**Background**

Oil and chemical laboratories check samples for traces of water all day. They need a bench coulometric Karl Fischer titrator with a touchscreen and a built-in magnetic stirrer. They run it, clean it and pay for its repairs themselves. It is a middle-priced instrument.

**Goals**

- Generate 0 to 400 mA and remove at least 2 mg of water a minute.
- Stir 90 to 100 mL of reagent at 200 to 1,200 rpm.
- Accept 15 mL of samples on top of 100 mL before draining.
- Show a colour picture at least 130 mm wide, within reach of a gloved finger.
- Keep a 25 mL spill of reagent on top away from the inside and the mains connection.
- Make it impossible to swap the two electrode leads.
- Open with one screwdriver, and stay wired for fault-finding while open.

**Constraints**

- Volume: 300 a year.
- Size: at most 250 mm wide, 340 mm deep without the mains cord, and 350 mm high when ready to titrate. Mass: at most 4.5 kg.
- Mains: 230 V, 50 Hz, under 40 W, earthed case, detachable IEC 60320 C13 cord. Data: RS-232 on a 9-pin D-sub.
- It takes the glass cell that laboratories already stock: 72 mm across, 60 mm to the shoulder, floor 2 mm thick. Its ground joints taper 1:10: 29 mm for the generator electrode, 12.5 mm for the indicator, 7.5 mm for two vents, and 14.5 mm for a side arm rising at 32°. Joints may be 0.3 mm too wide.
- Electrodes arrive with bare platinum ends on 8 mm glass stubs.
- Samples come through a 0.8 x 60 mm needle.
- Loads: 30 N downwards on the cell, 10 N from a finger anywhere on the picture.
- Indoors, up to 35 °C, with methanol and iodine about.
- The maker assembles and tests instruments, and buys from local sheet-metal, casting, machining, moulding, printing, glass and electronics firms.

---

## What the chemistry asks

1. **Current and gas.** One microgram of water takes 10.71 mC, so 0.4 A removes 0.4 / 0.01071 = 37 µg/s, or 2.24 mg a minute. The cathode then gives off 0.4 x 60 / (2 x 96,485) x 24,000 = 3.0 mL of hydrogen a minute. The cell must therefore breathe while it runs. Behind solid stoppers left in by mistake, the hydrogen could burst the glass or throw a stopper. So I supply none: two refillable drying tubes stay in the vents, idle or running. A laboratory's own solid stopper would still fit, so the manual must forbid it and say why; until then this hazard stays open.

2. **Height.** With a drying tube on the generator, the top stands 195 mm above the cell's underside. That leaves about 155 mm below the cell, so I set the deck at 120 mm.

## Screen in front of the glass

3. **Layout.** A 7-inch display shows 154 mm of picture, but its board is 190 mm wide. Beside a 100 mm cell holder that makes 290 mm, over the 250 allowed. Behind the cell, the user would reach across glass and leads. So the screen lies in front on a slope, with the cell behind it.

4. **Slope.** From a 48 mm nose to the 120 mm deck, 30° gives 72 / sin 30° = 144 mm of slope for a 141 mm bezel. At 35° only 126 mm would remain. A push square on the picture's lower edge meets the bench about 60 mm behind the nose, at the front feet (58 mm), so the case doesn't rock.

5. **Bezel.** It is 6 mm ABS, held from behind by ten screws. Two foam frames, each squeezed from 3 to 2 mm, seal it: one to the screen, the other to the cover outside every screw.

## Dragging a bar through two floors

6. **Drive.** Coils under the cell would avoid a motor, but they would warm the reagent. I use two 10 x 5 mm neodymium discs, 20 mm apart, on a small brushless motor with a tachometer. The bar should need about 0.8 mN m at 1,200 rpm and slip at about 3; both are estimates to be tested. The motor gives 8 mN m, so the magnetic coupling is the limit and speed must be ramped.

7. **Gap.** The magnets' faces lie 8.8 mm below the bar's centre. A steel deck between them would short the field, so it has a 48 mm window, closed by the holder's 2 mm acetal floor. The carrier is aluminium for the same reason. Its top clears the floor by 1.8 mm.

8. **Bar.** It is 25 x 6 mm. The anode gauze hangs 4.7 mm above it. A joint 0.3 mm too wide lets an electrode sink 0.3 / 0.1 = 3 mm, which leaves 1.7 mm there and 0.5 mm between indicator pins and glass.

## Spills stay outside

9. **Case.** Moulding tools would not pay at 300 a year. The case is 1.5 mm steel: a tray, a rear panel and a welded cover that laps over both with 0.5 mm a side.

10. **Gutter.** Liquid off the back of the deck would run over the mains inlet. The cover's rear flange ends in a gutter of 16 x 9 x 215 mm = 31 mL, with closed ends. It drains at the far left, by a spout 145 mm from the mains connector.

11. **Electrode sockets.** On the rear panel they would need longer leads beside the mains. They stand on the deck behind the cell instead, sealed by O-rings on a plate bedded in silicone. One has two poles and the other three, so the leads can't be swapped. Flats on the shanks stop them turning.

## A sample port that stays tight

12. **Plug.** A glass plug needs grease beside every sample. PTFE seals dry but creeps, so its cone carries a silicone O-ring, squeezed by 20%. A screwed cap squeezes the septum.

13. **Sample room.** With the electrodes in, 100 mL stands 32.6 mm above the cell's underside. Each further millimetre holds about 3.05 mL. The septum's seat is 7.1 mm higher: 7.1 x 3.05 = 22 mL. The side arm's lip is only 1.5 mm higher, so after about 4.6 mL the plug must stay in; the septum can still be changed. A 60 mm needle ends 14 mm below the lowest level and 8 mm above the bar.

## Power, heat and an open case

14. **Supply.** Generator, motor and display take 24 x 0.4 + 3 + 4 = 16.6 W. An enclosed 35 W, 24 V module covers that and the electronics.

15. **Heat.** The pass transistor sheds about 7 W at full current. At 6.5 K/W its heat sink runs 7 x 6.5 = 46 K above the air around it. Slots in the floor and rear panel let air through.

16. **Service loop.** The cover carries display, stirrer and sockets, so five leads cross to the tray. They form one tied loom with a clip at each end and 265 mm between clips. Lifting the cover 120 mm needs 190 mm. It then lies on its left side beside the tray, still connected and earthed.

## Making

- Cover, tray, rear panel: laser-cut, folded, powder-coated; the cover's seams are welded before coating.
- Socket plate, motor bracket: laser-cut and tumbled; the plate is coated black.
- Bezel: milled from 6 mm plate, back first.
- Holder (acetal), magnet carrier (aluminium), electrode caps and collars (phenolic), plug and septum cap (PTFE): turned.
- Foam frames, septum, nameplate: cut from sheet.
- Main board: four layers, with the indicator stage on a floating island. Heat sink: sawn from an extruded comb.
- Bought: cell, electrodes, drying tubes, stir bar, motor, magnets, display, supply, inlet, switch, connectors, O-rings and fasteners.

## Assembly

1. Press nuts, studs and standoffs into the sheet parts.
2. Fit feet, supply and board to the tray, then the wired rear panel. Tie live and neutral in pairs.
3. Fit bezel, display, holder, stirrer and sockets to the cover.
4. Lay the cover beside the tray, clip and plug in the loom, lower the cover and drive ten M3 screws.
5. Test earth and insulation; calibrate the current.
6. Pot the caps onto the electrodes. Seat the cell, drop in the bar, and fit electrodes, port and drying tubes.

## Check

- Current 0 to 400 mA, 2 mg/min: 2.24 mg at full current; current control to be tested.
- Stirring at 200 to 1,200 rpm: to be tested for slip at the top and steady running at the bottom.
- 15 mL of samples: met at nominal joints, 22 mL, with the plug left in. Joints 0.3 mm too wide take about 7 mL off that, which leaves 15 mL and no reserve. The septum's seat must move higher up the plug; then to be tested.
- Picture 130 mm: met, 154 mm; touch through gloves is to be tested.
- 25 mL spill: to be tested, gutter and seals; the gutter's volume is 31 mL, and its spout drains it as it fills.
- Leads not swappable: met.
- One screwdriver, wired when open: met.
- Width 250, depth 340, height 350 mm: met, at 223 over the screw heads, 305 over the spout and 318 with drying tubes.
- Mass 4.5 kg: estimated at 3.8 kg dry, 3.9 filled; to be weighed.
- Under 40 W: rated at 30 W; to be measured.
- Earthed case: met; cover, tray and panel each have an earth stud, and continuity is tested on every unit.
- C13 cord, D-sub, 60 mm needle: met.
- Stock cell: met at nominal joints. With joints 0.3 mm too wide the indicator's pins keep only 0.5 mm over the glass; the length tolerances of electrode and cell must be added up against that, and the fit is to be tested.
- Bare electrode ends: met; the potted caps' bores, 8.2 mm wide and 13 mm deep, take the 8 mm stubs, 12 mm long.
- 30 N on the cell: the deck, taken as a plain plate, sags 0.015 x 30 x 157² / 64,900 = 0.17 mm. The stirrer hangs from it and moves along. Windows ignored; to be tested.
- 10 N on the picture: all on one M3 screw it is 10 / 5.03 = 2 MPa; flex of the display board is to be tested.
- 35 °C: the sink reaches 81 °C plus the warming of the air inside; to be tested.
- Methanol and iodine: to be tested on bezel, holder, seals and coating.
- Middle price at 300 a year: not costed.

Still open: the manual must forbid solid stoppers; an 80 mm needle would strike the bar, so the port needs a label that limits needles to 60 mm; no clip holds the plug, though 15 mL of samples puts about 10 mL above the side arm's lip, so a clip must be added or the plug's hold proven; and the spout drips onto the bench, so it needs a catch cup.

A trade-off I accept: the drying tubes stay in when the cell is idle too, which uses up their gel sooner.

design.py (build123d, millimetres) builds the pieces and their assembly, and ends with product, the parts list, where each made piece names the folder of its shop programs. Part 1 of 2:

FILE: design.py
"""TitraLab-875: a bench coulometric Karl Fischer titrator with a touchscreen and a built-in magnetic stirrer."""
import math

from build123d import *


# ---- Case: sheet steel, y = 0 at the nose
SHEET, BEND_R = 1.5, 1.2
OUTER_R = BEND_R + SHEET
SEAM = 0.2  # between sheets, for the weld
FIT = 0.5  # between the body and what it slides over: two powder coats and the scatter of the bends
WIDTH, DEPTH, DECK_Z = 218, 282, 120
NOSE_TOP, NOSE_FOOT, SLOPE_ANGLE = 48, 34, 30
FLOOR_Z, CHIN_ANGLE, LIP, FLANGE = 10, 35, 8, 18  # underside and flanges
GUIDE_L, GUIDE_ANGLE = 10, 20  # lips that lean inward and lead the body's sides on
GUTTER_W, GUTTER_FLOOR, GUTTER_TOP = 16, 97, 106  # catches what runs off the back of the deck: 31 mL
SPOUT_W, SPOUT_L, SPOUT_ANGLE = 18, 10, 45  # its only outlet, at the end far from inlet and switch
HALF = WIDTH / 2
TRAY_HALF = HALF - SHEET - FIT
PANEL_Y = DEPTH - SHEET - FIT
TRAY_BACK = PANEL_Y - SHEET  # body laps over panel, and panel over tray, so what runs down stays outside
FLOOR_TOP, DECK_UNDER = FLOOR_Z + SHEET, DECK_Z - SHEET
SLOPE_LENGTH = (DECK_Z - NOSE_TOP) / math.sin(math.radians(SLOPE_ANGLE))
CHIN_LENGTH = (NOSE_FOOT - FLOOR_Z) / math.sin(math.radians(CHIN_ANGLE))
SLOPE = Plane(Location((0, 0, NOSE_TOP), (SLOPE_ANGLE, 0, 0)))
CHIN = Plane(Location((0, 0, NOSE_FOOT), (-CHIN_ANGLE, 0, 0)))
REAR = Plane((0, PANEL_Y, 0), x_dir=(-1, 0, 0), z_dir=(0, 1, 0))  # as seen from behind
M3_CLEAR, M3_CLINCH, M4_CLINCH, M4_STUD = 3.4, 4.2, 5.4, 4
CASE_CLEAR = 4  # for M3 screws across bends
LOW_SCREW_Z, HIGH_SCREW_Z = FLOOR_Z + 9.5, DECK_Z - 9.5
TRAY_SCREWS = [(y, LOW_SCREW_Z) for y in (55, 150, 245)]  # y, z on each side
PANEL_SIDE_SCREW = (PANEL_Y - 9.5, 60)  # low, where the side springs in by the fit
PANEL_SCREWS = [(s * u, z) for u, z in ((70, LOW_SCREW_Z), (20, HIGH_SCREW_Z)) for s in (-1, 1)]  # none above inlet or vents
FEET = [(x, y) for y in (58, 258) for x in (-88, 88)]
FOOT_D, FOOT_WEB = 20, 4
VENT_W, VENT_L, VENT_PITCH, VENT_COUNT = 3, 44, 7, 9
FLOOR_VENTS, REAR_VENTS = (-48, 205), (62, 72)

# ---- Bezel and display, on the slope
BEZEL_L, BEZEL_T, BEZEL_CORNER, BEZEL_EDGE = 141, 6, 5, 2
BROW_R, BROW_CORNER = 4, 2.5  # the front edge stands upright over the nose and rolls into the face
BROW_TOP = BEZEL_T * math.tan(math.radians(SLOPE_ANGLE)) - BEZEL_L / 2
SCREEN = SLOPE.location * Pos(0, 71.5)
WINDOW_W, WINDOW_L, WINDOW_R = 155, 87.5, 2
BEVEL_W, BEVEL_DEPTH = 6.5, 1.5
LCD_W, LCD_L, LCD_T = 165, 100, 7.2  # 7-inch panel with its touch film
POCKET_W, POCKET_L, POCKET_R, POCKET_DEPTH = 168, 103, 3.5, 3.2
DISPLAY_W, DISPLAY_L, DISPLAY_STANDOFF = 190, 105, 6
DISPLAY_SCREWS = [(x, y) for x in (-90.5, 90.5) for y in (-48, 48)]
DISPLAY_HEADER = (-30, 25)
BEZEL_PITCH_X, BEZEL_PITCH_Y = 66, 58  # ten screws all round
BEZEL_SCREWS = [(i * BEZEL_PITCH_X, j * BEZEL_PITCH_Y) for j in (-1, 0, 1) for i in (-1.5, -0.5, 0.5, 1.5) if j or abs(i) > 1]
SEAL_PATH, CHANNEL_W, CHANNEL_DEPTH, BEZEL_SEAL_W = (209.5, 130.5, 4.25), 3.5, 2, 3  # outside every hole in the slope
INSERT_D, INSERT_L, INSERT_HOLE_DEPTH, LEAD_IN = 4, 4, 4.5, 0.3
GASKET_T, GASKET_SETBACK = 3, 0.5
NAMEPLATE_W, NAMEPLATE_L, NAMEPLATE_T, NAMEPLATE_AT = 50, 10.5, 0.5, -56.5

# ---- Holder and stirrer
CELL_Y = 180
HOLDER_D, HOLDER_H, HOLDER_EDGE, HOLDER_BORE, HOLDER_LEAD_IN = 100, 12, 5, 73.5, 2.5
HOLDER_FLOOR, RECESS_D, RECESS_DEPTH = 2, 50, 0.8  # the recess clears the rotor
HOLDER_PCD, HOLDER_THREAD, HOLDER_DRILL = 82, 7.5, 9.5
HOLDER_SCREWS = [(HOLDER_PCD / 2 * math.cos(math.radians(a)), HOLDER_PCD / 2 * math.sin(math.radians(a))) for a in (30, 150, 270)]
SEAL_BORE, SEAL_CORD, GROOVE_W, GROOVE_DEPTH = 90, 2, 3, 1.6  # O-ring, squeezed by 20%
FIELD_WINDOW = 48  # keeps the steel deck away from the magnets
SPACER_PITCH, SPACER_L, BRACKET_W, BRACKET_T = 48, 20, 60, 2
SPACERS = [(x * SPACER_PITCH / 2, y * SPACER_PITCH / 2) for x in (-1, 1) for y in (-1, 1)]
MOTOR_D, MOTOR_L, MOTOR_PILOT, MOTOR_PCD = 36, 26, 13, 25  # size 3626
MOTOR_SCREWS = [(MOTOR_PCD / 2, 0), (0, MOTOR_PCD / 2), (-MOTOR_PCD / 2, 0), (0, -MOTOR_PCD / 2)]
SHAFT_D, SHAFT_FLAT, SHAFT_SHOULDER, SHAFT_L = 4, 1.5, 5, 17
CARRIER_D, CARRIER_H, HUB_D, HUB_H, SET_SCREW_Z = 34, 16, 14, 9, 4.5
MAGNET_D, MAGNET_H, MAGNET_PITCH, MAGNET_POCKET = 10, 5, 20, 10.1  # N42
MOTOR_Z = DECK_Z - SPACER_L - BRACKET_T
CARRIER_Z = MOTOR_Z + SHAFT_SHOULDER
BAR_D, BAR_L, CORE_D, CORE_L = 6, 25, 4, 20

# ---- Cell: ground joints taper 1:10 (ISO 383, shortened); a neck is (joint, wall, height)
CELL_D, CELL_H, GLASS = 72, 60, 2
CELL_Z = DECK_Z + RECESS_DEPTH + HOLDER_FLOOR
GENERATOR_NECK, GENERATOR_AT, GENERATOR_TURN = (29.2, 3, 16.5), (-14.5, 4), -15
INDICATOR_NECK, INDICATOR_AT = (12.5, 2.2, 14), (6.5, -20)
VENT_NECK, VENT_AT = (7.5, 2.3, 16), (22, 8)
CATHODE_NECK = (7.5, 2.3, 12.5)
SIDE_NECK, SIDE_ARM_Z, SIDE_ARM_TURN, SIDE_ARM_RISE, SIDE_ARM_BLEND = (14.5, 2.2, 24), 28, -34, 32, 5
SPARE_CONE = 3.5  # stands out of the mouth, so a joint that is 0.3 too wide still seats on its taper
# 90 and 100 mL with the electrodes out; with them in, it stands at 29.5 and 32.6, under the side arm's lip.
# Samples rise against the plug's O-ring: 20 mL on top of the upper fill still stay under the septum's seat.
LEVEL_MARKS = (27, 29.7)  # on the far side
CATHODE_MARK = 14.2  # above the generator's tip: 5 mL of catholyte, which stand 2 to 5 under the anolyte
MARK_W, MARK_DEPTH = 0.6, 0.25
GENERATOR_TUBE, GENERATOR_REACH, HEAD_D, HEAD_FOOT, HEAD_TOP, HEAD_OFFSET = 26, 63, 38, 4.5, 16.5, 8.5
DIAPHRAGM_D, DIAPHRAGM_T, GAUZE_T, GAUZE_PITCH = 23.2, 2, 0.3, 2  # fills the bore of tube 26 x 1.4
ANODE_GAP = 0.5  # close under the diaphragm, so the stir bar passes below it however deep the joint seats
STEM_D, STUB_H, INDICATOR_REACH, WIRE_D, WIRE_PITCH = 8, 12, 62.5, 0.7, 3.6
STOPPER_REACH = 14  # of the cones on the drying tubes and on their stoppers
DRYER_D, DRYER_WALL, DRYER_FOOT, DRYER_TOP, DRYER_BORE = 14, 1.5, 10, 65, 3.5  # drying tubes
DRYER_JOINT, DRYER_MOUTH, DRYER_RIM, DRYER_VENT = 12.5, 80, 17, 1.5  # they open at full bore under a vented stopper
KNOB_D, KNOB_H, KNOB_EDGE = 19, 6, 2.5  # of that stopper
CAP_D, CAP_H, CAP_BORE, CAP_BORE_DEPTH, CAP_THROAT = 14, 21.5, 8.2, 13, 5
LID_D, LID_T, LID_SCREW_PITCH, LID_CLEAR, CAP_THREAD, CAP_DRILL = 16, 3.5, 9.6, 1.8, 5.5, 7
LEAD_D, LEAD_HOLE = 4.2, 4.3
PLUG_REACH, PLUG_TIGHT, GRIP_D, GRIP_L = 12, 0.04, 17, 4.5
GRIP_TOP = SPARE_CONE + GRIP_L
PLUG_SEAL, PLUG_GROOVE_Z, PLUG_GROOVE_D, PLUG_GROOVE_W = (11, 1.5), -7, 11.4, 2  # O-ring in the cone, squeezed by 20%
SPIGOT_D, SPIGOT_L, SPIGOT_PITCH, SPIGOT_RELIEF, PLUG_THREAD, SEPTUM_ROOM = 12, 6, 1, 1.5, 6.8, 8.4  # M12x1
NEEDLE_GUIDE = 2  # for a needle 0.8 x 60: fully in, its tip is 14 under the lowest level and 8 above the stir bar
SEPTUM_CAP_D, SEPTUM_CAP_H = 17, 5
SEPTUM_D, SEPTUM_T = 9.5, 3

# ---- Electrode sockets on the deck
PLATE_W, PLATE_L, PLATE_Y = 98, 44, 257
SOCKET_X, SOCKET_THREAD, SOCKET_FLATS, SOCKET_PLAY = 24, 12, 11, 0.2  # sealed GX12: two flats key it in plate and deck
SOCKET_D, SOCKET_FLANGE, SOCKET_SHANK, SOCKET_CUPS, SOCKET_NOSE, PLUG_TOP = 18, 2, 9, 13, 7.5, 31
SOCKET_SEAL, SOCKET_GROOVE_W, SOCKET_GROOVE_DEPTH = (13, 1), 1.3, 0.8  # O-ring in the flange, squeezed by 20% when the metal seats
WASHER_D, WASHER_T, SOCKET_NUT_FLATS, SOCKET_NUT_H = 17, 0.5, 15, 3  # toothed washer and nut under the deck
PLATE_TOP = DECK_Z + SHEET

# ---- Rear panel, in the plane REAR
INLET_AT, INLET_CUT, INLET_SCREWS = (-70, 74), (27.5, 31.5), 40  # IEC 60320 C14 with fuse drawer
INLET_MOUTH, INLET_FLANGE, INLET_BACK = 5, 3, 20
INLET_PINS = [(-7, INLET_MOUTH - 2), (7, INLET_MOUTH - 2), (0, INLET_MOUTH + 2)]
INLET_TABS = [(-7, -6), (7, -6), (0, 9)]  # fused live, neutral, earth
SWITCH_AT, SWITCH_CUT, SWITCH_BACK, ROCKER_THROW = (-70, 41), (13, 19.2), 11, 20
SWITCH_TABS = [(u, v) for v in (5, -5) for u in (-3.5, 3.5)]
SERIAL_AT, SERIAL_CUT, SERIAL_SCREWS = (62, 38), (19.8, 11.4), 25  # D-sub 9
PANEL_EARTH, FLOOR_EARTH, BODY_EARTH, TAB_EARTH = (-32, 66), (50, 262), (142, 86), (-56, 74)
LUG_T, LUG_L, EARTH_NUT_H, RECEPTACLE_L, BLADE_X, BLADE_FOOT = 0.8, 17, 4, 18, 9, 3
TAB, CONTACT_GRIP, MAINS_WIRE = (0.8, 4.8, 7), 0.04, 2.2
WIRE_APART, TIE_W, TIE_T = MAINS_WIRE + 0.1, 2.5, 1
TIES_AT = [(70, 226, 57), (80, 231, 29)]
CORD_D, CORD_GRIP, CONNECTOR_L = 6.5, 10, 50

# ---- Supply and main board
SUPPLY_AT, SUPPLY_W, SUPPLY_L, SUPPLY_H = (57, 165), 82, 99, 30
SUPPLY_SCREWS = [(0, -26), (0, 29)]
TERMINALS, TERMINAL_Z = {"L": 30, "N": 20.5, "PE": 11, "0V": 1.5, "24V": -8}, 12
BOARD_AT, BOARD_W, BOARD_L, BOARD_T, BOARD_STANDOFF, BOARD_HOLE = (-48, 165), 100, 140, 1.6, 8, 3.2
BOARD_SCREWS = [(x, y) for x in (-45, 45) for y in (-65, 0, 65)]
BOARD = Pos(*BOARD_AT, FLOOR_Z + BOARD_STANDOFF)
XH_PITCH, XH_OFFSET, XH_FLOOR, XH_TOP, PIN_HOLE = 2.5, -0.5, 2, 9.8, 1  # JST XH
HEADERS = {"supply": (4, 30, 64), "generator": (2, 14, 64), "indicator": (3, -32, 64),  # poles, x, y
           "serial": (3, -41, -12), "stirrer": (5, 38, -12), "display": (8, 24, -63)}
SINK_AT, SINK_W, SINK_DEPTH, SINK_H, SINK_BASE, FIN_T, FIN_COUNT = (-4, 37), 40, 20, 60, 6, 2, 6  # 6.5 K/W, for 7 W at full current
SINK_SCREW_PITCH, SINK_THREAD, SINK_DRILL = 28, 7.5, 9.5
TO220_PITCH, TO220_HOLE_Z, TO220_TAB, TO220_ROW = 2.54, 18, 1.3, 3.2

# ---- Loom between body and tray, with a free loop of 265 in the empty bay under the display
LOOM = {"display": (4, -90), "generator": (3, -3), "indicator": (3.5, 72), "earth": (MAINS_WIRE, 131), "stirrer": (3, 182)}  # diameter, angle in the bundle
LOOM_D, LOOM_BEND, LOOM_FALL, LOOM_TWIST, LOOM_STEPS = 8.5, 27, 45, -120, 12
CLIP_W, CLIP_T, CLIP_REACH, CLIP_HOLE = 10, 1.2, 12, 4.3  # a P-clip grips each end of the loop
CLIP_AXIS = CLIP_T + LOOM_D / 2
TRAY_CLIP_X, TRAY_CLIP_Y = -68, 44
LOOP = Plane(Location((0, TRAY_CLIP_Y, FLOOR_TOP + CLIP_AXIS), (LOOM_FALL, 0, 0)))
TRAY_CLIP_STUD = (TRAY_CLIP_X, TRAY_CLIP_Y + CLIP_REACH)
BODY_CLIP_STUD = tuple(LOOP.from_local_coords((0, 3 * LOOM_BEND + CLIP_W / 2, -CLIP_REACH)))[1:]  # y, z on the left side
SADDLE_W, SADDLE_T, SADDLE_EYE = 12.5, 1.5, 3.5
DECK_SADDLES, FLOOR_SADDLES = [(-70, 257, -90), (-92, 228, 0), (-92, 160, 0)], [(-95, 80, 0), (-95, 246, 0), (-56, 258, -90)]  # x, y, turn

BASE = (Align.CENTER, Align.CENTER, Align.MIN)
HANG = (Align.CENTER, Align.CENTER, Align.MAX)


# ---------------------------------------------------------------- sections that several pieces use
def yz(plane, along, off=0):
    """y and z of a point on the slope or the chin."""
    point = plane.from_local_coords((0, along, off))
    return point.Y, point.Z


def folded(plane, *corners):
    """Section of a bent sheet whose outer face runs counter-clockwise through the corners."""
    outer = [Vector(*corner) for corner in corners]
    inward = [Vector(0, 0, 1).cross(b - a).normalized() for a, b in zip(outer, outer[1:])]
    inner = [point + (m + n) * (SHEET / (1 + m.dot(n))) for point, m, n in zip(outer, inward[:1] + inward, inward + inward[-1:])]
    with BuildSketch(plane) as section:
        Polygon(*outer, *inner[::-1], align=None)
        for k in range(1, len(outer) - 1):
            hollow, round_side = (inner, outer) if inward[k - 1].cross(inward[k]).Z > 0 else (outer, inner)
            fillet(section.vertices().sort_by_distance(hollow[k])[0], BEND_R)
            fillet(section.vertices().sort_by_distance(round_side[k])[0], OUTER_R)
    return section.sketch


def guide_lip(z):
    """Corners of a lip that leans inward from a side flange at height z."""
    lean = math.radians(GUIDE_ANGLE)
    return (TRAY_HALF, z), (TRAY_HALF - GUIDE_L * math.sin(lean), z + GUIDE_L * math.cos(lean))


def seal_band(width):
    """A band of that width along the bezel seal's path."""
    across, along, corner = SEAL_PATH
    with BuildSketch() as band:
        RectangleRounded(across + width, along + width, corner + width / 2)
        RectangleRounded(across - width, along - width, corner - width / 2, mode=Mode.SUBTRACT)
    return band.sketch


def keyed(play=0):
    """The section of an electrode socket's shank, and with play its hole."""
    with BuildSketch() as section:
        Circle((SOCKET_THREAD + play) / 2)
        Rectangle(SOCKET_FLATS + play, 2 * SOCKET_THREAD, mode=Mode.INTERSECT)
    return section.sketch


def half_section(*corners):
    """Half section of a round piece: (radius, height), and a third number where the corner is rounded."""
    with BuildSketch(Plane.XZ) as section:
        with BuildLine():
            Polyline(*[c[:2] for c in corners], close=True)
        make_face()
        for r, z, radius in (c for c in corners if len(c) == 3):
            fillet(section.vertices().sort_by_distance((r, z, 0))[0], radius)
    return section.sketch


def taper(joint, z):
    """Radius of a ground joint at z above its mouth."""
    return joint / 2 + z / 20


def neck(joint, wall, height, sunk=2, flare=1.5):
    """A glass neck with a flared root and a beaded rim, still solid."""
    root, rim = taper(joint, -height) + wall, joint / 2 + wall
    foot = [(root + flare, -sunk), (root + flare, 0.2), (root, flare, 2)] if flare else [(root, -sunk)]
    with BuildPart() as part:
        revolve(half_section((0, -sunk), *foot, (rim - 0.2, height - 4.5, 2), (rim + 1.7, height - 2.8, 1.5), (rim + 1.7, height, 1.6), (0, height)), Axis.Z)
    return part.part


def ground_bore(joint, wall, height, below=GLASS + 0.5):
    """The ground socket inside a neck, with a lead-in."""
    with BuildPart() as part:
        revolve(half_section((0, -below), (taper(joint, -height - below), -below), (taper(joint, -0.5), height - 0.5),
                             (joint / 2 + 0.5, height), (0, height)), Axis.Z)
    return part.part


def gauze(diameter):
    count = int(diameter / GAUZE_PITCH)
    with BuildSketch() as mesh:
        Circle(diameter / 2)
        with Locations(*[at for at in GridLocations(GAUZE_PITCH, GAUZE_PITCH, count, count).local_locations if at.position.length < diameter / 2 - 1.5]):
            Rectangle(GAUZE_PITCH - 0.5, GAUZE_PITCH - 0.5, mode=Mode.SUBTRACT)
    return mesh.sketch


SIDE_ARM = Rot(0, 0, SIDE_ARM_TURN) * Pos(0, -CELL_D / 2, SIDE_ARM_Z) * Rot(90 - SIDE_ARM_RISE, 0, 0)


# ---------------------------------------------------------------- case
def make_body():
    """Deck, slope, nose, gutter and sides from one blank; the seams along slope, nose, rear corners and the gutter's ends are welded and dressed."""
    nose = [(0, NOSE_TOP), (0, NOSE_FOOT), yz(CHIN, LIP)]
    crest_y, side_top, inset = yz(SLOPE, SLOPE_LENGTH)[0], DECK_Z - OUTER_R, SHEET + SEAM
    slope_tan, chin_tan = math.tan(math.radians(SLOPE_ANGLE)), math.tan(math.radians(CHIN_ANGLE))
    upper = (inset, NOSE_TOP - inset * math.tan(math.radians(45 - SLOPE_ANGLE / 2)))
    lower = (inset, NOSE_FOOT + inset * math.tan(math.radians(45 - CHIN_ANGLE / 2)))
    brink, fall = DEPTH + GUTTER_W, math.radians(SPOUT_ANGLE)
    gutter = [(brink - OUTER_R, GUTTER_FLOOR), (DEPTH, GUTTER_FLOOR)]
    outer_floor = [(brink, GUTTER_FLOOR), (brink - GUTTER_W / 2, GUTTER_FLOOR)]
    ear = [(DEPTH, GUTTER_FLOOR - SHEET), (brink + SHEET, GUTTER_FLOOR - SHEET), (brink + SHEET, GUTTER_TOP), (DEPTH, GUTTER_TOP)]  # shuts the gutter's end
    with BuildPart() as body:
        extrude(folded(Plane.YZ, *gutter, (DEPTH, DECK_Z), (crest_y, DECK_Z), *nose), HALF - OUTER_R, dir=(1, 0, 0))
        extrude(folded(Plane.YZ, *gutter, (DEPTH, side_top - SEAM)), HALF - inset, dir=(1, 0, 0))
        extrude(folded(Plane.YZ, yz(SLOPE, SLOPE_LENGTH - 3), *nose), HALF, dir=(1, 0, 0))
        # the side, folded down from the deck; its corner reliefs are welded shut with the seams, and drawn open
        extrude(folded(Plane.XZ.offset(-crest_y - 1), (HALF, DECK_Z - 5), (HALF, DECK_Z), (HALF - 5, DECK_Z)),
                DEPTH - OUTER_R - SEAM - crest_y - 1, dir=(0, 1, 0))
        with BuildSketch(Plane.YZ.offset(HALF - SHEET)) as side:
            Polygon((DEPTH, FLOOR_Z), *ear, (DEPTH, side_top), (inset + (side_top - upper[1]) / slope_tan, side_top), upper, lower,
                    yz(CHIN, LIP + SEAM, inset), yz(CHIN, LIP + SEAM), ((NOSE_FOOT - FLOOR_Z) / chin_tan, FLOOR_Z), align=None)
            fillet(side.vertices().group_by(Axis.X)[0] + side.vertices().group_by(Axis.X)[-1], BEND_R)
            with Locations(*TRAY_SCREWS, PANEL_SIDE_SCREW):
                Circle(CASE_CLEAR / 2, mode=Mode.SUBTRACT)
        extrude(amount=SHEET)
        mirror(about=Plane.YZ)
        # the gutter's outer wall, and past a relief slot its spout
        extrude(folded(Plane.YZ.offset(HALF - inset), (brink, GUTTER_TOP), *outer_floor), 2 * (HALF - inset) - SPOUT_W - SHEET, dir=(-1, 0, 0))
        extrude(folded(Plane.YZ.offset(inset - HALF), (brink + SPOUT_L * math.cos(fall), GUTTER_FLOOR - SPOUT_L * math.sin(fall)), *outer_floor), SPOUT_W, dir=(1, 0, 0))
        with BuildSketch(SCREEN):
            RectangleRounded(POCKET_W, POCKET_L, POCKET_R)
            with Locations(*DISPLAY_SCREWS):
                Circle(M3_CLINCH / 2)
            with Locations(*BEZEL_SCREWS):
                Circle(M3_CLEAR / 2)
        with BuildSketch(Pos(0, CELL_Y, DECK_Z)):
            Circle(FIELD_WINDOW / 2)
            with Locations(*SPACERS):
                Circle(M3_CLINCH / 2)
            with Locations(*HOLDER_SCREWS):
                Circle(M3_CLEAR / 2)
        with BuildSketch(Pos(0, PLATE_Y, DECK_Z)):
            with GridLocations(2 * SOCKET_X, 0, 2, 1):
                add(keyed(SOCKET_PLAY))
        with BuildSketch(REAR.offset(FIT + SHEET)):
            with Locations(*PANEL_SCREWS[2:]):
                Circle(CASE_CLEAR / 2)
        with BuildSketch(Plane.YZ.offset(-HALF)):
            with Locations(BODY_EARTH, BODY_CLIP_STUD):
                Circle(M4_STUD / 2)
        extrude(amount=SHEET, both=True, mode=Mode.SUBTRACT)
    return body.part


def make_lower_shell():
    """The tray that carries supply and board; its chin recedes under the nose."""
    heel_y, flange_top = yz(CHIN, CHIN_LENGTH)[0], FLOOR_Z + FLANGE
    with BuildPart() as shell:
        extrude(folded(Plane.YZ, yz(CHIN, LIP + 2 * SEAM), (heel_y, FLOOR_Z), (TRAY_BACK, FLOOR_Z), (TRAY_BACK, flange_top)), TRAY_HALF - OUTER_R, dir=(1, 0, 0))
        with BuildSketch(CHIN):
            with Locations((0, LIP + 2 * SEAM)):
                Rectangle(TRAY_HALF, CHIN_LENGTH - LIP - 3, align=Align.MIN)
        extrude(amount=SHEET)
        extrude(folded(Plane.XZ.offset(-heel_y - 1), (TRAY_HALF - 5, FLOOR_Z), (TRAY_HALF, FLOOR_Z), *guide_lip(flange_top)),
                TRAY_BACK - OUTER_R - SEAM - heel_y - 1, dir=(0, 1, 0))
        with BuildSketch(Plane.YZ.offset(TRAY_HALF)):
            with Locations(*TRAY_SCREWS):
                Circle(M3_CLINCH / 2)
        extrude(amount=-SHEET, mode=Mode.SUBTRACT)
        mirror(about=Plane.YZ)
        with BuildSketch(Plane.XY.offset(FLOOR_Z)):
            with Locations(*FEET):
                Circle(M4_CLINCH / 2)
            with Locations(FLOOR_EARTH, TAB_EARTH, TRAY_CLIP_STUD):
                Circle(M4_STUD / 2)
            with Locations(BOARD_AT), Locations(*BOARD_SCREWS):
                Circle(M3_CLINCH / 2)
            with Locations(SUPPLY_AT), Locations(*SUPPLY_SCREWS):
                Circle(M3_CLEAR / 2)
            with Locations(FLOOR_VENTS), GridLocations(VENT_PITCH, 0, VENT_COUNT, 1):
                SlotOverall(VENT_L, VENT_W, rotation=90)
        with BuildSketch(REAR.offset(-2 * SHEET)):
            with Locations(*PANEL_SCREWS[:2]):
                Circle(M3_CLINCH / 2)
        extrude(amount=SHEET, mode=Mode.SUBTRACT)
    return shell.part


def make_rear_panel():
    """Inlet, switch, serial socket and air outlet"""
    top = DECK_Z - OUTER_R - SEAM
    knee, lip = FLOOR_Z + FLANGE + GUIDE_L + 1, top - GUIDE_L
    with BuildPart() as panel:
        extrude(folded(Plane.XY.offset(knee), (TRAY_HALF, PANEL_Y - FLANGE), (TRAY_HALF, PANEL_Y), (0, PANEL_Y)), lip - 2 - knee, dir=(0, 0, 1))
        extrude(folded(Plane.XZ.offset(FLANGE - PANEL_Y), (TRAY_HALF, lip - 5), *guide_lip(lip)), FLANGE - OUTER_R - SHEET, dir=(0, 1, 0))
        with BuildSketch(REAR):
            with Locations((0, FLOOR_Z)):
                Rectangle(TRAY_HALF - OUTER_R - SEAM, top - FLOOR_Z, align=Align.MIN)
        extrude(amount=-SHEET)
        with BuildSketch(Plane.YZ.offset(TRAY_HALF)):
            with Locations(PANEL_SIDE_SCREW):
                Circle(M3_CLINCH / 2)
        extrude(amount=-SHEET, mode=Mode.SUBTRACT)
        mirror(about=Plane.YZ)
        with BuildSketch(REAR):
            with Locations(*PANEL_SCREWS[:2]):
                Circle(CASE_CLEAR / 2)
            with Locations(*PANEL_SCREWS[2:]):
                Circle(M3_CLINCH / 2)
            with Locations(INLET_AT):
                RectangleRounded(*INLET_CUT, 2)
                with GridLocations(INLET_SCREWS, 0, 2, 1):
                    Circle(M3_CLINCH / 2)
            with Locations(SWITCH_AT):
                Rectangle(*SWITCH_CUT)
            with Locations(SERIAL_AT):
                RectangleRounded(*SERIAL_CUT, 2.5)
                with GridLocations(SERIAL_SCREWS, 0, 2, 1):
                    Circle(1.55)
            with Locations(PANEL_EARTH):
                Circle(M4_STUD / 2)
            with Locations(REAR_VENTS), GridLocations(VENT_PITCH, 0, VENT_COUNT, 1):
                SlotOverall(VENT_L, VENT_W, rotation=90)
        extrude(amount=-SHEET, mode=Mode.SUBTRACT)
    return panel.part


def make_socket_plate():
    """Bedded on the deck in silicone, which fills the grain of the coat, and clamped hard by both sockets."""
    with BuildPart() as plate:
        with BuildSketch():
            RectangleRounded(PLATE_W, PLATE_L, 2)
            with GridLocations(2 * SOCKET_X, 0, 2, 1):
                add(keyed(SOCKET_PLAY), mode=Mode.SUBTRACT)
        extrude(amount=SHEET)
    return plate.part


def bezel_outline():
    with BuildSketch() as outline:
        Rectangle(WIDTH, BEZEL_L)
        fillet(outline.vertices().group_by(Axis.Y)[-1], BEZEL_CORNER)
        fillet(outline.vertices().group_by(Axis.Y)[0], BROW_CORNER)
    return outline.sketch


def make_bezel():
    with BuildPart() as bezel:
        extrude(bezel_outline(), BEZEL_T)
        fillet(bezel.edges().group_by(Axis.Z)[-1], BEZEL_EDGE)
        with BuildSketch(Plane.YZ) as side:
            Polygon((-BEZEL_L / 2, 0), (BEZEL_L, 0), (BEZEL_L, BEZEL_T), (BROW_TOP, BEZEL_T), align=None)
            fillet(side.vertices().sort_by_distance((BROW_TOP, BEZEL_T, 0))[0], BROW_R)
        extrude(amount=WIDTH, both=True, mode=Mode.INTERSECT)
        with BuildSketch():
            RectangleRounded(WINDOW_W, WINDOW_L, WINDOW_R)
        extrude(amount=BEZEL_T, mode=Mode.SUBTRACT)
        # the shallow bevel that lets a finger reach the edge of the screen
        with BuildSketch(Plane.XY.offset(BEZEL_T - BEVEL_DEPTH)):
            RectangleRounded(WINDOW_W, WINDOW_L, WINDOW_R)
        with BuildSketch(Plane.XY.offset(BEZEL_T)):
            RectangleRounded(WINDOW_W + 2 * BEVEL_W, WINDOW_L + 2 * BEVEL_W, WINDOW_R + BEVEL_W)
        loft(ruled=True, mode=Mode.SUBTRACT)
        with BuildSketch():
            RectangleRounded(POCKET_W, POCKET_L, POCKET_R)
        extrude(amount=POCKET_DEPTH, mode=Mode.SUBTRACT)
        extrude(seal_band(CHANNEL_W), CHANNEL_DEPTH, mode=Mode.SUBTRACT)
        with Locations(*BEZEL_SCREWS):
            Cylinder(INSERT_D / 2, INSERT_HOLE_DEPTH, align=BASE, mode=Mode.SUBTRACT)
            Cone(INSERT_D / 2 + LEAD_IN, INSERT_D / 2, LEAD_IN, align=BASE, mode=Mode.SUBTRACT)
    return bezel.part


def make_display_gasket():
    """Foam frame, squeezed by a third between bezel and screen"""
    with BuildPart() as gasket:
        with BuildSketch():
            RectangleRounded(LCD_W, LCD_L, 2)
            RectangleRounded(WINDOW_W + 2 * GASKET_SETBACK, WINDOW_L + 2 * GASKET_SETBACK, WINDOW_R, mode=Mode.SUBTRACT)
        extrude(amount=GASKET_T)
    return gasket.part


def make_bezel_seal():
    """Closed-cell foam frame, squeezed by a third between bezel and body"""
    with BuildPart() as seal:
        extrude(seal_band(BEZEL_SEAL_W), GASKET_T)
    return seal.part


def make_nameplate():
    with BuildPart() as plate:
        with BuildSketch():
            RectangleRounded(NAMEPLATE_W, NAMEPLATE_L, 0.6)
        extrude(amount=NAMEPLATE_T)
    return plate.part


def make_foot():
    with BuildPart() as foot:
        revolve(half_section((2.1, 0), (FOOT_D / 2, 0), (FOOT_D / 2 - 2, -FLOOR_Z, 1.5), (4.5, -FLOOR_Z), (4.5, -FOOT_WEB), (2.1, -FOOT_WEB)), Axis.Z)
    return foot.part


# ---------------------------------------------------------------- holder and stirrer
def make_holder():
    """Locates the cell over the magnets; it is screwed flat onto the deck, and its O-ring lies outside the window and every hole."""
    rim, bore, groove, floor = HOLDER_D / 2, HOLDER_BORE / 2, SEAL_BORE / 2, RECESS_DEPTH + HOLDER_FLOOR
    with BuildPart() as holder:
        revolve(half_section((0, RECESS_DEPTH), (RECESS_D / 2, RECESS_DEPTH, 0.5), (RECESS_D / 2, 0), (groove, 0), (groove, GROOVE_DEPTH),
                             (groove + GROOVE_W, GROOVE_DEPTH), (groove + GROOVE_W, 0), (rim - 0.4, 0), (rim, 0.4), (rim, HOLDER_H, HOLDER_EDGE),
                             (bore, HOLDER_H, HOLDER_LEAD_IN), (bore, floor, 1), (0, floor)), Axis.Z)
        with Locations(*HOLDER_SCREWS):
            Cylinder(1.5, HOLDER_THREAD, align=BASE, mode=Mode.SUBTRACT)
            Cylinder(1.25, HOLDER_DRILL, align=BASE, mode=Mode.SUBTRACT)
    return holder.part


def make_motor_bracket():
    """Its eight screws are set with threadlocker"""
    with BuildPart() as bracket:
        with BuildSketch():
            RectangleRounded(BRACKET_W, BRACKET_W, 6)
            Circle(MOTOR_PILOT / 2 + 0.15, mode=Mode.SUBTRACT)
            with Locations(*SPACERS, *MOTOR_SCREWS):
                Circle(M3_CLEAR / 2, mode=Mode.SUBTRACT)
        extrude(amount=BRACKET_T)
    return bracket.part


def make_motor():
    """Stator, driver and both ball bearings in one can; the mounting face is z = 0."""
    can, bore = MOTOR_D / 2, SHAFT_D / 2 + 0.02
    with BuildPart() as motor:
        revolve(half_section((bore, 2), (MOTOR_PILOT / 2 - 0.4, 2), (MOTOR_PILOT / 2, 1.6), (MOTOR_PILOT / 2, 0), (can, 0, 1), (can, -MOTOR_L, 1),
                             (6, -MOTOR_L), (6, -MOTOR_L - 2), (0, -MOTOR_L - 2), (0, -MOTOR_L), (bore, -MOTOR_L)), Axis.Z)
        with Locations((0, -can, 4 - MOTOR_L)):
            Box(9, 5, 5)  # lead outlet
        with Locations(*MOTOR_SCREWS):
            Cylinder(1.5, 5, align=HANG, mode=Mode.SUBTRACT)
    return motor.part


def make_motor_rotor():
    shaft = SHAFT_D / 2 - 0.005
    with BuildPart() as rotor:
        revolve(half_section((0, 0.1 - MOTOR_L), (shaft, 0.1 - MOTOR_L), (shaft, 2.1), (3, 2.1), (3, SHAFT_SHOULDER), (shaft, SHAFT_SHOULDER),
                             (shaft, SHAFT_L - 0.4), (shaft - 0.4, SHAFT_L), (0, SHAFT_L)), Axis.Z)
        with Locations((0, -SHAFT_FLAT, SHAFT_SHOULDER + 1.5)):
            Box(SHAFT_D, 1, SHAFT_L, align=(Align.CENTER, Align.MAX, Align.MIN), mode=Mode.SUBTRACT)
    return rotor.part


def make_magnet_carrier():
    """Two magnets, opposite poles up; a set screw, locked with threadlocker, bears on the flat of the shaft."""
    bore, hub, rim = SHAFT_D / 2, HUB_D / 2, CARRIER_D / 2
    with BuildPart() as carrier:
        revolve(half_section((bore + LEAD_IN, 0), (hub - 0.5, 0), (hub, 0.5), (hub, HUB_H, 0.8), (rim - 0.5, HUB_H), (rim, HUB_H + 0.5),
                             (rim, CARRIER_H - 0.5), (rim - 0.5, CARRIER_H), (bore, CARRIER_H), (bore, LEAD_IN)), Axis.Z)
        with Locations((0, 0, CARRIER_H)), GridLocations(MAGNET_PITCH, 0, 2, 1):
            Cylinder(MAGNET_POCKET / 2, MAGNET_H, align=HANG, mode=Mode.SUBTRACT)
            Cone(MAGNET_POCKET / 2, MAGNET_POCKET / 2 + LEAD_IN, LEAD_IN, align=HANG, mode=Mode.SUBTRACT)
        with BuildSketch(Plane.XZ):
            with Locations((0, SET_SCREW_Z)):
                Circle(1.5)
        extrude(amount=hub, mode=Mode.SUBTRACT)
    return carrier.part


def make_magnet():
    with BuildPart() as magnet:
        Cylinder(MAGNET_D / 2, MAGNET_H, align=BASE)
        chamfer(magnet.edges().filter_by(GeomType.CIRCLE), 0.2)
    return magnet.part


def make_stir_bar():
    with BuildPart() as bar:
        Cylinder(BAR_D / 2, BAR_L, rotation=(0, 90, 0))
        fillet(bar.edges().filter_by(GeomType.CIRCLE), BAR_D / 2 - 0.3)
        Cylinder(CORE_D / 2, CORE_L, rotation=(0, 90, 0), mode=Mode.SUBTRACT)
        Cylinder(0.2, BAR_L, rotation=(0, 90, 0), align=BASE, mode=Mode.SUBTRACT)  # the tip-off, which is fused shut
    return bar.part


def make_stir_bar_core():
    with BuildPart() as core:
        Cylinder(CORE_D / 2, CORE_L, rotation=(0, 90, 0))
    return core.part


# ---------------------------------------------------------------- cell
def make_cell():
    """The anode chamber: three upright necks, and a side arm that aims the needle under the liquid."""
    wall, room = CELL_D / 2, CELL_D / 2 - GLASS
    necks = [(Pos(*GENERATOR_AT, CELL_H), GENERATOR_NECK), (Pos(*INDICATOR_AT, CELL_H), INDICATOR_NECK), (Pos(*VENT_AT, CELL_H), VENT_NECK)]
    with BuildPart() as cell:
        revolve(half_section((0, 0), (wall, 0, 6), (wall, CELL_H, 4), (0, CELL_H)), Axis.Z)
        for place, sizes in necks:
            add(place * neck(*sizes))
        add(SIDE_ARM * neck(*SIDE_NECK, sunk=10, flare=0))
        fillet([edge for edge in cell.edges(Select.NEW) if edge.length > 10], SIDE_ARM_BLEND)
        revolve(half_section((0, GLASS), (room, GLASS, 3.5), (room, CELL_H - GLASS, 1.5), (0, CELL_H - GLASS)), Axis.Z, mode=Mode.SUBTRACT)
        for place, sizes in necks:
            add(place * ground_bore(*sizes), mode=Mode.SUBTRACT)
        add(SIDE_ARM * ground_bore(*SIDE_NECK, below=9), mode=Mode.SUBTRACT)
        with BuildSketch(Plane.YZ):
            with Locations(*[(wall, z) for z in LEVEL_MARKS]):
                Rectangle(2 * MARK_DEPTH, MARK_W)
        revolve(axis=Axis.Z, revolution_arc=25, mode=Mode.SUBTRACT)
    return cell.part


def make_generator():
    """The cathode chamber, with a vent neck and two glass-sealed leads; z = 0 at the mouth of its joint."""
    joint, tube, head, end = GENERATOR_NECK[0], GENERATOR_TUBE / 2, HEAD_D / 2, -GENERATOR_REACH
    inner, anode, cathode = DIAPHRAGM_D / 2, (WIRE_PITCH / 2, HEAD_OFFSET), (-WIRE_PITCH / 2, HEAD_OFFSET)
    with BuildPart() as glass:
        revolve(half_section((0, end), (tube, end, 1), (tube, -23), (taper(joint, -19), -19), (taper(joint, HEAD_FOOT), HEAD_FOOT),
                             (head, HEAD_FOOT + 1.5, 5), (head, HEAD_TOP, 6), (0, HEAD_TOP)), Axis.Z)
        with Locations((0, -HEAD_OFFSET, HEAD_TOP)):
            add(neck(*CATHODE_NECK))
        with Locations((0, HEAD_OFFSET, HEAD_TOP - 2)):
            Cylinder(STEM_D / 2, STUB_H + 2, align=BASE)
        revolve(half_section((0, end), (inner, end), (inner, -18), (inner + 1, HEAD_FOOT + 2),
                             (head - 2, HEAD_FOOT + 3.5, 3), (head - 2, HEAD_TOP - 2, 4), (0, HEAD_TOP - 2)), Axis.Z, mode=Mode.SUBTRACT)
        with Locations((0, -HEAD_OFFSET, HEAD_TOP)):
            add(ground_bore(*CATHODE_NECK), mode=Mode.SUBTRACT)
        for at, foot in ((anode, end + DIAPHRAGM_T), (cathode, end + 7)):
            with Locations((*at, foot)):
                Cylinder(1.6, HEAD_TOP - 1 - foot, align=BASE)
                Cylinder(WIRE_D / 2, HEAD_TOP + STUB_H - foot, align=BASE, mode=Mode.SUBTRACT)
        with BuildSketch(Plane.YZ):
            with Locations((tube, end + CATHODE_MARK)):
                Rectangle(2 * MARK_DEPTH, MARK_W)
        revolve(axis=Axis.Z, revolution_arc=60, mode=Mode.SUBTRACT)
    return glass.part


def make_diaphragm():
    with BuildPart() as frit:
        with BuildSketch():
            Circle(DIAPHRAGM_D / 2)
            with Locations((WIRE_PITCH / 2, HEAD_OFFSET)):
                Circle(WIRE_D / 2, mode=Mode.SUBTRACT)
        extrude(amount=DIAPHRAGM_T)
    return frit.part


def make_anode():
    """Gauze under the diaphragm, on its wire; z = 0 at the generator's tip."""
    level = -ANODE_GAP - GAUZE_T
    with BuildPart() as anode:
        with Locations((0, 0, level)):
            add(extrude(gauze(GENERATOR_TUBE - 3), GAUZE_T, mode=Mode.PRIVATE))
        with Locations((WIRE_PITCH / 2, HEAD_OFFSET, level)):
            Cylinder(WIRE_D / 2, GENERATOR_REACH + HEAD_TOP + STUB_H + 2.2 - level, align=BASE)
    return anode.part


def make_cathode():
    """Gauze 2 above the diaphragm, on its wire; z = 0 at the generator's tip."""
    level = DIAPHRAGM_T + 2
    with BuildPart() as cathode:
        with Locations((0, 0, level)):
            add(extrude(gauze(12), GAUZE_T, mode=Mode.PRIVATE))
        with Locations((-WIRE_PITCH / 2, HEAD_OFFSET, level)):
            Cylinder(WIRE_D / 2, GENERATOR_REACH + HEAD_TOP + STUB_H + 2.2 - level, align=BASE)
            Box(0.6, 3.4, GAUZE_T, align=(Align.CENTER, Align.MAX, Align.MIN))
    return cathode.part


def make_indicator():
    """A dry, hollow stem with two pins sealed through it; z = 0 at the mouth of its joint."""
    joint, stem, end, top = INDICATOR_NECK[0], STEM_D / 2, -INDICATOR_REACH, SPARE_CONE + STUB_H
    with BuildPart() as glass:
        revolve(half_section((0, end), (stem, end, 1.5), (stem, -21), (taper(joint, -18), -18), (taper(joint, SPARE_CONE), SPARE_CONE),
                             (stem, SPARE_CONE), (stem, top), (0, top)), Axis.Z)
        with Locations((0, 0, end + 4)):
            Cylinder(stem - 1.2, top - end - 7, align=BASE, mode=Mode.SUBTRACT)
        with GridLocations(WIRE_PITCH, 0, 2, 1):
            Hole(WIRE_D / 2)
    return glass.part


def make_indicator_pin():
    with BuildPart() as pin:
        Cylinder(WIRE_D / 2, 6 + INDICATOR_REACH + SPARE_CONE + STUB_H + 2, align=BASE)
    return pin.part


def make_drying_tube():
    """Vents a chamber, idle or running, through 5 mL of silica gel between two wads of glass wool; z = 0 at the mouth of its joint.
    Its top is a ground socket, no narrower than the tube, through which gel and wool are changed"""
    joint, outside, inside, bore, rim = VENT_NECK[0], DRYER_D / 2, DRYER_D / 2 - DRYER_WALL, DRYER_BORE / 2, DRYER_RIM / 2
    with BuildPart() as tube:
        revolve(half_section((bore, -STOPPER_REACH), (taper(joint, -STOPPER_REACH), -STOPPER_REACH, 0.5), (taper(joint, 4), 4), (outside, DRYER_FOOT, 3), (outside, DRYER_TOP),
                             (taper(DRYER_JOINT, -4) + DRYER_WALL, DRYER_MOUTH - 4, 2), (rim, DRYER_MOUTH - 2, 1), (rim, DRYER_MOUTH, 1),
                             (DRYER_JOINT / 2 + 0.5, DRYER_MOUTH), (taper(DRYER_JOINT, -0.5), DRYER_MOUTH - 0.5), (inside, DRYER_TOP),
                             (inside, DRYER_FOOT + 1), (bore, 4)), Axis.Z)
    return tube.part


def make_dryer_stopper():
    """Shuts a drying tube but for its vent; it sticks in its greased taper, and a twist frees it. z = 0 at the mouth of its joint"""
    vent, knob, top = DRYER_VENT / 2, KNOB_D / 2, SPARE_CONE + KNOB_H
    with BuildPart() as stopper:
        revolve(half_section((vent, -STOPPER_REACH), (taper(DRYER_JOINT, -STOPPER_REACH), -STOPPER_REACH, 0.5), (taper(DRYER_JOINT, SPARE_CONE), SPARE_CONE),
                             (knob, SPARE_CONE, KNOB_EDGE), (knob, top, KNOB_EDGE), (vent, top)), Axis.Z)
    return stopper.part


def make_electrode_cap():
    """Phenolic, which bears the reagent's solvents. Potted onto the glass; the lead is soldered to the platinum, and the epoxy in the throat takes its pull."""
    with BuildPart() as cap:
        revolve(half_section((CAP_BORE / 2 + 0.4, 0), (CAP_D / 2 - 0.4, 0), (CAP_D / 2, 0.4), (CAP_D / 2, CAP_H), (CAP_THROAT / 2, CAP_H),
                             (CAP_THROAT / 2, CAP_BORE_DEPTH), (CAP_BORE / 2, CAP_BORE_DEPTH), (CAP_BORE / 2, 0.4)), Axis.Z)
        with Locations((0, 0, CAP_H)), GridLocations(LID_SCREW_PITCH, 0, 2, 1):
            Cylinder(0.8, CAP_THREAD, align=HANG, mode=Mode.SUBTRACT)
            Cylinder(0.625, CAP_DRILL, align=HANG, mode=Mode.SUBTRACT)
    return cap.part


def make_cap_collar():
    with BuildPart() as collar:
        Cylinder(LID_D / 2, LID_T, align=BASE)
        chamfer(collar.edges().sort_by(Axis.Z)[-1], 0.3)
        Hole(LEAD_HOLE / 2)
        with GridLocations(LID_SCREW_PITCH, 0, 2, 1):
            Hole(LID_CLEAR / 2)
    return collar.part


def make_injection_plug():
    """Locks dry in the side arm's 14.5 joint and holds the septum; its O-ring keeps it tight and in place when the PTFE shrinks or creeps.
    Fingers seat it, and keep it still against the cap, by its finely knurled collar. z = 0 at the mouth of the joint."""
    joint, grip, thread, core = SIDE_NECK[0] + PLUG_TIGHT, GRIP_D / 2, SPIGOT_D / 2, (SPIGOT_D - SPIGOT_PITCH) / 2
    with BuildPart() as plug:
        revolve(half_section((0, -PLUG_REACH), (taper(joint, -PLUG_REACH) - 0.5, -PLUG_REACH), (taper(joint, 0.5 - PLUG_REACH), 0.5 - PLUG_REACH),
                             (taper(joint, SPARE_CONE), SPARE_CONE, 0.5), (grip - 0.4, SPARE_CONE), (grip, SPARE_CONE + 0.4), (grip, GRIP_TOP),
                             (thread + LEAD_IN, GRIP_TOP), (thread, GRIP_TOP - LEAD_IN), (thread, GRIP_TOP - PLUG_THREAD), (core, GRIP_TOP - PLUG_THREAD),
                             (core, GRIP_TOP - SEPTUM_ROOM), (0, GRIP_TOP - SEPTUM_ROOM)), Axis.Z)
        with BuildSketch(Plane.XZ):
            with Locations((PLUG_GROOVE_D / 2, PLUG_GROOVE_Z)):
                Rectangle(grip, PLUG_GROOVE_W, align=(Align.MIN, Align.CENTER))
        revolve(axis=Axis.Z, mode=Mode.SUBTRACT)
        Hole(NEEDLE_GUIDE / 2)
    return plug.part


def make_septum_cap():
    """Screws into the plug until its head seats, which squeezes the septum by 20%; z = 0 under the head."""
    spigot, root, rim, guide = SPIGOT_D / 2, SPIGOT_D / 2 - 0.75, SEPTUM_CAP_D / 2, NEEDLE_GUIDE / 2
    with BuildPart() as cap:
        revolve(half_section((guide, -SPIGOT_L), (spigot - 0.9, -SPIGOT_L), (spigot, 0.9 - SPIGOT_L), (spigot, -SPIGOT_RELIEF), (root, -SPIGOT_RELIEF), (root, 0),
                             (rim, 0), (rim, SEPTUM_CAP_H, 1), (guide + 0.4, SEPTUM_CAP_H), (guide, SEPTUM_CAP_H - 0.4)), Axis.Z)
    return cap.part


def make_septum():
    with BuildPart() as septum:
        Cylinder(SEPTUM_D / 2, SEPTUM_T, align=BASE)
    return septum.part


# ---------------------------------------------------------------- electrics
def header_pins(poles):
    return [((k - (poles - 1) / 2) * XH_PITCH, 0) for k in range(poles)]


def make_main_board():
    with BuildPart() as board:
        with BuildSketch():
            RectangleRounded(BOARD_W, BOARD_L, 3)
            with Locations(*BOARD_SCREWS):
                Circle(BOARD_HOLE / 2, mode=Mode.SUBTRACT)
            with Locations((SINK_AT[0], SINK_AT[1] + SINK_BASE / 2)), GridLocations(SINK_SCREW_PITCH, 0, 2, 1):
                Circle(BOARD_HOLE / 2, mode=Mode.SUBTRACT)
            with Locations((SINK_AT[0], SINK_AT[1] - TO220_ROW)), GridLocations(TO220_PITCH, 0, 3, 1):
                Circle(0.55, mode=Mode.SUBTRACT)
            for poles, x, y in HEADERS.values():
                with Locations((x, y)), Locations(*header_pins(poles)):
                    Circle(PIN_HOLE / 2, mode=Mode.SUBTRACT)
        extrude(amount=BOARD_T)
    return board.part


def sink_section():
    """The extruded comb: its flat back, which takes the transistor, lies on y = 0."""
    with BuildSketch() as section:
        Rectangle(SINK_W, SINK_BASE, align=(Align.CENTER, Align.MIN))
        with GridLocations((SINK_W - FIN_T) / (FIN_COUNT - 1), 0, FIN_COUNT, 1):
            Rectangle(FIN_T, SINK_DEPTH, align=(Align.CENTER, Align.MIN))
        fillet(section.vertices(), 0.6)
    return section.sketch


def make_heat_sink():
    with BuildPart() as sink:
        extrude(sink_section(), SINK_H)
        with Locations((0, SINK_BASE / 2)), GridLocations(SINK_SCREW_PITCH, 0, 2, 1):
            Cylinder(1.5, SINK_THREAD, align=BASE, mode=Mode.SUBTRACT)
            Cylinder(1.25, SINK_DRILL, align=BASE, mode=Mode.SUBTRACT)
        with BuildSketch(Plane.XZ):
            with Locations((0, TO220_HOLE_Z)):
                Circle(1.5)
        extrude(amount=-SINK_BASE, mode=Mode.SUBTRACT)
    return sink.part


def make_pass_transistor():
    """TO-220, upright; the back of its tab lies on y = 0."""
    back = (Align.CENTER, Align.MAX, Align.MIN)
    with BuildPart() as transistor:
        with Locations((0, 0, 5)):
            Box(10, 4.4, 9.2, align=back)
            Box(10, TO220_TAB, TO220_HOLE_Z - 2.2, align=back)
        with Locations((0, -TO220_ROW, -3)), GridLocations(TO220_PITCH, 0, 3, 1):
            Box(0.8, 0.5, 8, align=BASE)
        with BuildSketch(Plane.XZ):
            with Locations((0, TO220_HOLE_Z)):
                Circle(1.8)
        extrude(amount=TO220_TAB, mode=Mode.SUBTRACT)
    return transistor.part

def make_header(poles):
    span = (poles - 1) * XH_PITCH
    with BuildPart() as header:
        with Locations((0, XH_OFFSET)):
            Box(span + 4.9, 5.75, 7, align=BASE)
        with Locations((0, XH_OFFSET, XH_FLOOR)):
            Box(span + 3.2, 4.1, 5, align=BASE, mode=Mode.SUBTRACT)
            with Locations((0, 2.5)), GridLocations(span, 0, 2, 1):
                Box(1.2, 1.5, 5, align=BASE, mode=Mode.SUBTRACT)  # keyways
        with Locations((0, 0, -3)), Locations(*header_pins(poles)):
            Box(0.64, 0.64, 9, align=BASE)
    return header.part


def make_plug(poles):
    span = (poles - 1) * XH_PITCH
    with BuildPart() as plug:
        with Locations((0, XH_OFFSET, XH_FLOOR)):
            Box(span + 3.2, 4.1, XH_TOP - XH_FLOOR, align=BASE)
            with Locations((0, 2.3)), GridLocations(span, 0, 2, 1):
                Box(1, 0.7, 5, align=BASE)  # keys
        with Locations((0, XH_OFFSET, XH_TOP)):
            Box(span + 4.8, 4.1, 1, align=HANG)
        with Locations((0, 0, XH_FLOOR)), Locations(*header_pins(poles)):
            Box(0.64 - CONTACT_GRIP, 0.64, 4.5, align=BASE, mode=Mode.SUBTRACT)
    return plug.part


def make_display_board():
    """The display's controller, with its serial header behind; its front face is z = 0."""
    with BuildPart() as board:
        with BuildSketch():
            RectangleRounded(DISPLAY_W, DISPLAY_L, 3)
            with Locations(*DISPLAY_SCREWS):
                Circle(BOARD_HOLE / 2, mode=Mode.SUBTRACT)
            with Locations(DISPLAY_HEADER), Locations(*header_pins(HEADERS["display"][0])):
                Circle(PIN_HOLE / 2, mode=Mode.SUBTRACT)
        extrude(amount=-BOARD_T)
        for x, y, *size in ((10, -5, 16, 16, 1.6), (35, -5, 8, 6, 2), (0, -38, 28, 6, 2), (60, 20, 15, 15, 2), (-60, -10, 7, 7, 4)):
            with Locations((x, y, -BOARD_T)):
                Box(*size, align=HANG)  # controller, flash, panel connector, card slot, backlight coil
    return board.part


def make_screen():
    with BuildPart() as screen:
        Box(LCD_W, LCD_L, LCD_T, align=BASE)
        with Locations(DISPLAY_HEADER):
            Box(22, 3, 2, align=BASE, mode=Mode.SUBTRACT)  # room for the header's pins
    return screen.part


def make_power_supply():
    """Enclosed 35 W supply; five screw terminals lie under a finger guard at its +y end."""
    with BuildPart() as supply:
        Box(SUPPLY_W, SUPPLY_L, SUPPLY_H, align=BASE)
        with Locations((0, SUPPLY_L / 2, 6)):
            Box(SUPPLY_W - 3, 30, SUPPLY_H, align=BASE, mode=Mode.SUBTRACT)
        with Locations((TERMINALS["PE"], SUPPLY_L / 2 - 7, 6)):
            Box(49, 14, 14, align=BASE)
        with Locations(*[(x, SUPPLY_L / 2 - 7, 20) for x in TERMINALS.values()]):
            Cylinder(2.5, 3, align=HANG, mode=Mode.SUBTRACT)
        with BuildSketch(Plane.XZ.offset(-SUPPLY_L / 2)):
            with Locations(*[(x, TERMINAL_Z) for x in TERMINALS.values()]):
                Rectangle(6.5, 4)
        extrude(amount=4, mode=Mode.SUBTRACT)
        with Locations((0, -7, SUPPLY_H)), GridLocations(7, 25, 10, 3):
            Box(3, 20, 1.5, align=HANG, mode=Mode.SUBTRACT)  # vents in the cover
        with Locations(*SUPPLY_SCREWS):
            Cylinder(1.5, 5, align=BASE, mode=Mode.SUBTRACT)
    return supply.part


def c13_outline(width, height):
    """The keyed face of an IEC 60320 C13 / C14 coupler."""
    with BuildSketch() as face:
        Rectangle(width, height)
        chamfer(face.vertices().group_by(Axis.Y)[-1], 4.5)
    return face.sketch


def make_mains_inlet():
    with BuildPart() as inlet:
        with BuildSketch():
            RectangleRounded(INLET_SCREWS + 9, 34, 6)
            with GridLocations(INLET_SCREWS, 0, 2, 1):
                Circle(M3_CLEAR / 2, mode=Mode.SUBTRACT)
        extrude(amount=INLET_FLANGE)
        with BuildSketch():
            RectangleRounded(INLET_CUT[0] - 0.5, INLET_CUT[1] - 0.5, 2)
        extrude(amount=-INLET_BACK)
        extrude(Pos(0, INLET_MOUTH, INLET_FLANGE) * c13_outline(24, 16), -17, mode=Mode.SUBTRACT)
        with Locations((0, 0, INLET_FLANGE - 17)), Locations(*INLET_PINS):
            Box(2, 4, 15, align=BASE)
        with BuildSketch(Plane.XY.offset(INLET_FLANGE)):  # seam of the fuse drawer
            with Locations((0, -10)):
                Rectangle(24, 9)
                Rectangle(23, 8, mode=Mode.SUBTRACT)
        extrude(amount=-2, mode=Mode.SUBTRACT)
        with Locations((0, 0, -INLET_BACK)), Locations(*INLET_TABS):
            Box(*TAB, align=HANG)
    return inlet.part


def make_cord_connector():
    """C13, moulded onto the mains cord; z = 0 on the inlet's face."""
    with BuildPart() as connector:
        extrude(c13_outline(23.4, 15.4), -16.5)
        with Locations((0, -INLET_MOUTH, -16.5)), Locations(*INLET_PINS):
            Box(2 - CONTACT_GRIP, 4, 15, align=BASE, mode=Mode.SUBTRACT)
        for z, size in ((0, (28, 20, 3)), (18, (26, 19, 4)), (32, (15, 14, 5))):
            with BuildSketch(Plane.XY.offset(z)):
                RectangleRounded(*size)
        loft(ruled=True)
        with Locations((0, 0, 32)):
            Cone(6, 4.5, CONNECTOR_L - 32, align=BASE)  # strain relief
        with Locations((0, 0, CORD_GRIP)):
            Cylinder(CORD_D / 2, CONNECTOR_L, align=BASE, mode=Mode.SUBTRACT)
    return connector.part


def make_mains_switch():
    """Snaps into the panel by a latch at each end."""
    wide, half = SWITCH_CUT[0] - 0.2, SWITCH_CUT[1] / 2 - 0.1
    with BuildPart() as switch:
        with BuildSketch(Plane.YZ):
            Polygon((0, -SWITCH_BACK), (half, -SWITCH_BACK), (half, -6), (half + 0.6, -SHEET - 0.5), (half + 0.6, -SHEET), (half - 0.7, -SHEET),
                    (half - 0.7, 1.2 - SWITCH_BACK), (0, 1.2 - SWITCH_BACK), align=None)
        extrude(amount=3, both=True)
        mirror(about=Plane.XZ)
        Box(15, 21, 2, align=BASE)
        Box(wide, 2 * half, SHEET - 0.3, align=HANG)
        Box(wide, 2 * half - 3, SWITCH_BACK, align=HANG)
        with Locations((0, 0, -6)):
            Box(10.4, 14.8, 8, align=BASE, mode=Mode.SUBTRACT)
        Cylinder(1.03, 12.2, rotation=(0, 90, 0), mode=Mode.SUBTRACT)
        with Locations((0, 0, -SWITCH_BACK)), Locations(*SWITCH_TABS):
            Box(*TAB, align=HANG)
    return switch.part


def make_rocker():
    with BuildPart() as rocker:
        with BuildSketch(Plane.YZ):
            Polygon((-6.7, -2), (6.7, -2), (6.7, 4.2), (0, 3), (-6.7, 4.2), align=None)
        extrude(amount=5, both=True)
        Cylinder(1, 12, rotation=(0, 90, 0))
    return rocker.part


def make_receptacle():
    """Fully insulated push-on terminal for a 4.8 tab, crimped to its wire."""
    with BuildPart() as receptacle:
        Box(3.6, 7.4, 10, align=HANG)
        with Locations((0, 0, -10)):
            Cylinder(1.7, RECEPTACLE_L - 10, align=HANG)
        Box(TAB[0] - CONTACT_GRIP, *TAB[1:], align=HANG, mode=Mode.SUBTRACT)
        with Locations((0, 0, -TAB[2])):
            Cylinder(MAINS_WIRE / 2, RECEPTACLE_L, align=HANG, mode=Mode.SUBTRACT)
    return receptacle.part


def make_ring_lug():
    with BuildPart() as lug:
        with BuildSketch():
            Circle(4)
            Rectangle(9, 4, align=(Align.MIN, Align.CENTER))
            Circle(2.15, mode=Mode.SUBTRACT)
        extrude(amount=LUG_T)
        with BuildSketch(Plane.YZ.offset(7)):
            with Locations((0, 2.1)):
                Circle(2)
        extrude(amount=LUG_L - 7)
        with BuildSketch(Plane.YZ.offset(7)):
            with Locations((0, 2.1)):
                Circle(MAINS_WIRE / 2)
        extrude(amount=LUG_L, mode=Mode.SUBTRACT)
    return lug.part


def make_earth_tab():
    """A ring with an upright 4.8 blade, onto which the body's earth wire is pushed."""
    with BuildPart() as tab:
        with BuildSketch():
            Circle(4)
            Rectangle(BLADE_X + TAB[0] / 2, TAB[1], align=(Align.MIN, Align.CENTER))
            Circle(2.15, mode=Mode.SUBTRACT)
        extrude(amount=LUG_T)
        with Locations((BLADE_X, 0)):
            Box(TAB[0], TAB[1], BLADE_FOOT + TAB[2], align=BASE)
    return tab.part


def make_cable_tie():
    """Drawn tight round live and neutral, which run along z."""
    with BuildPart() as tie:
        with BuildSketch():
            SlotCenterToCenter(WIRE_APART, WIRE_APART + 2 * TIE_T)
            SlotCenterToCenter(WIRE_APART, WIRE_APART, mode=Mode.SUBTRACT)
        extrude(amount=TIE_W / 2, both=True)
        with Locations((0, WIRE_APART / 2 + TIE_T / 2)):
            Box(4, 4, TIE_W + 2, align=(Align.CENTER, Align.MIN, Align.CENTER))  # pawl
    return tie.part


def make_serial_socket():
    with BuildPart() as socket:
        with BuildSketch():
            RectangleRounded(31, 12.5, 1)
            with GridLocations(SERIAL_SCREWS, 0, 2, 1):
                Circle(1.55, mode=Mode.SUBTRACT)
        extrude(amount=1)
        with BuildSketch(Plane.XY.offset(1)) as shell:
            Trapezoid(17, 7.9, 80, rotation=180)
            fillet(shell.vertices(), 2.2)
        extrude(amount=6)
        with BuildSketch():
            RectangleRounded(SERIAL_CUT[0] - 0.6, SERIAL_CUT[1] - 0.6, 2.5)
        extrude(amount=-4)
        for y, count in ((1.42, 5), (-1.42, 4)):
            with Locations((0, y, 7)), GridLocations(2.77, 0, count, 1):
                Cylinder(0.55, 5, align=HANG, mode=Mode.SUBTRACT)
            with Locations((0, y, -4)), GridLocations(2.77, 0, count, 1):
                Cylinder(0.8, 4, align=HANG)  # solder cups
    return socket.part


def make_jack_post():
    with BuildPart() as post:
        with BuildSketch():
            RegularPolygon(2.4, 6, major_radius=False, rotation=30)
            Circle(1.2, mode=Mode.SUBTRACT)
        extrude(amount=5)
        Cylinder(1.5, 6, align=HANG)
    return post.part


def socket_pins(poles):
    return [(2.2 * math.sin(math.tau * (k + 0.5) / poles), 2.2 * math.cos(math.tau * (k + 0.5) / poles)) for k in range(poles)]
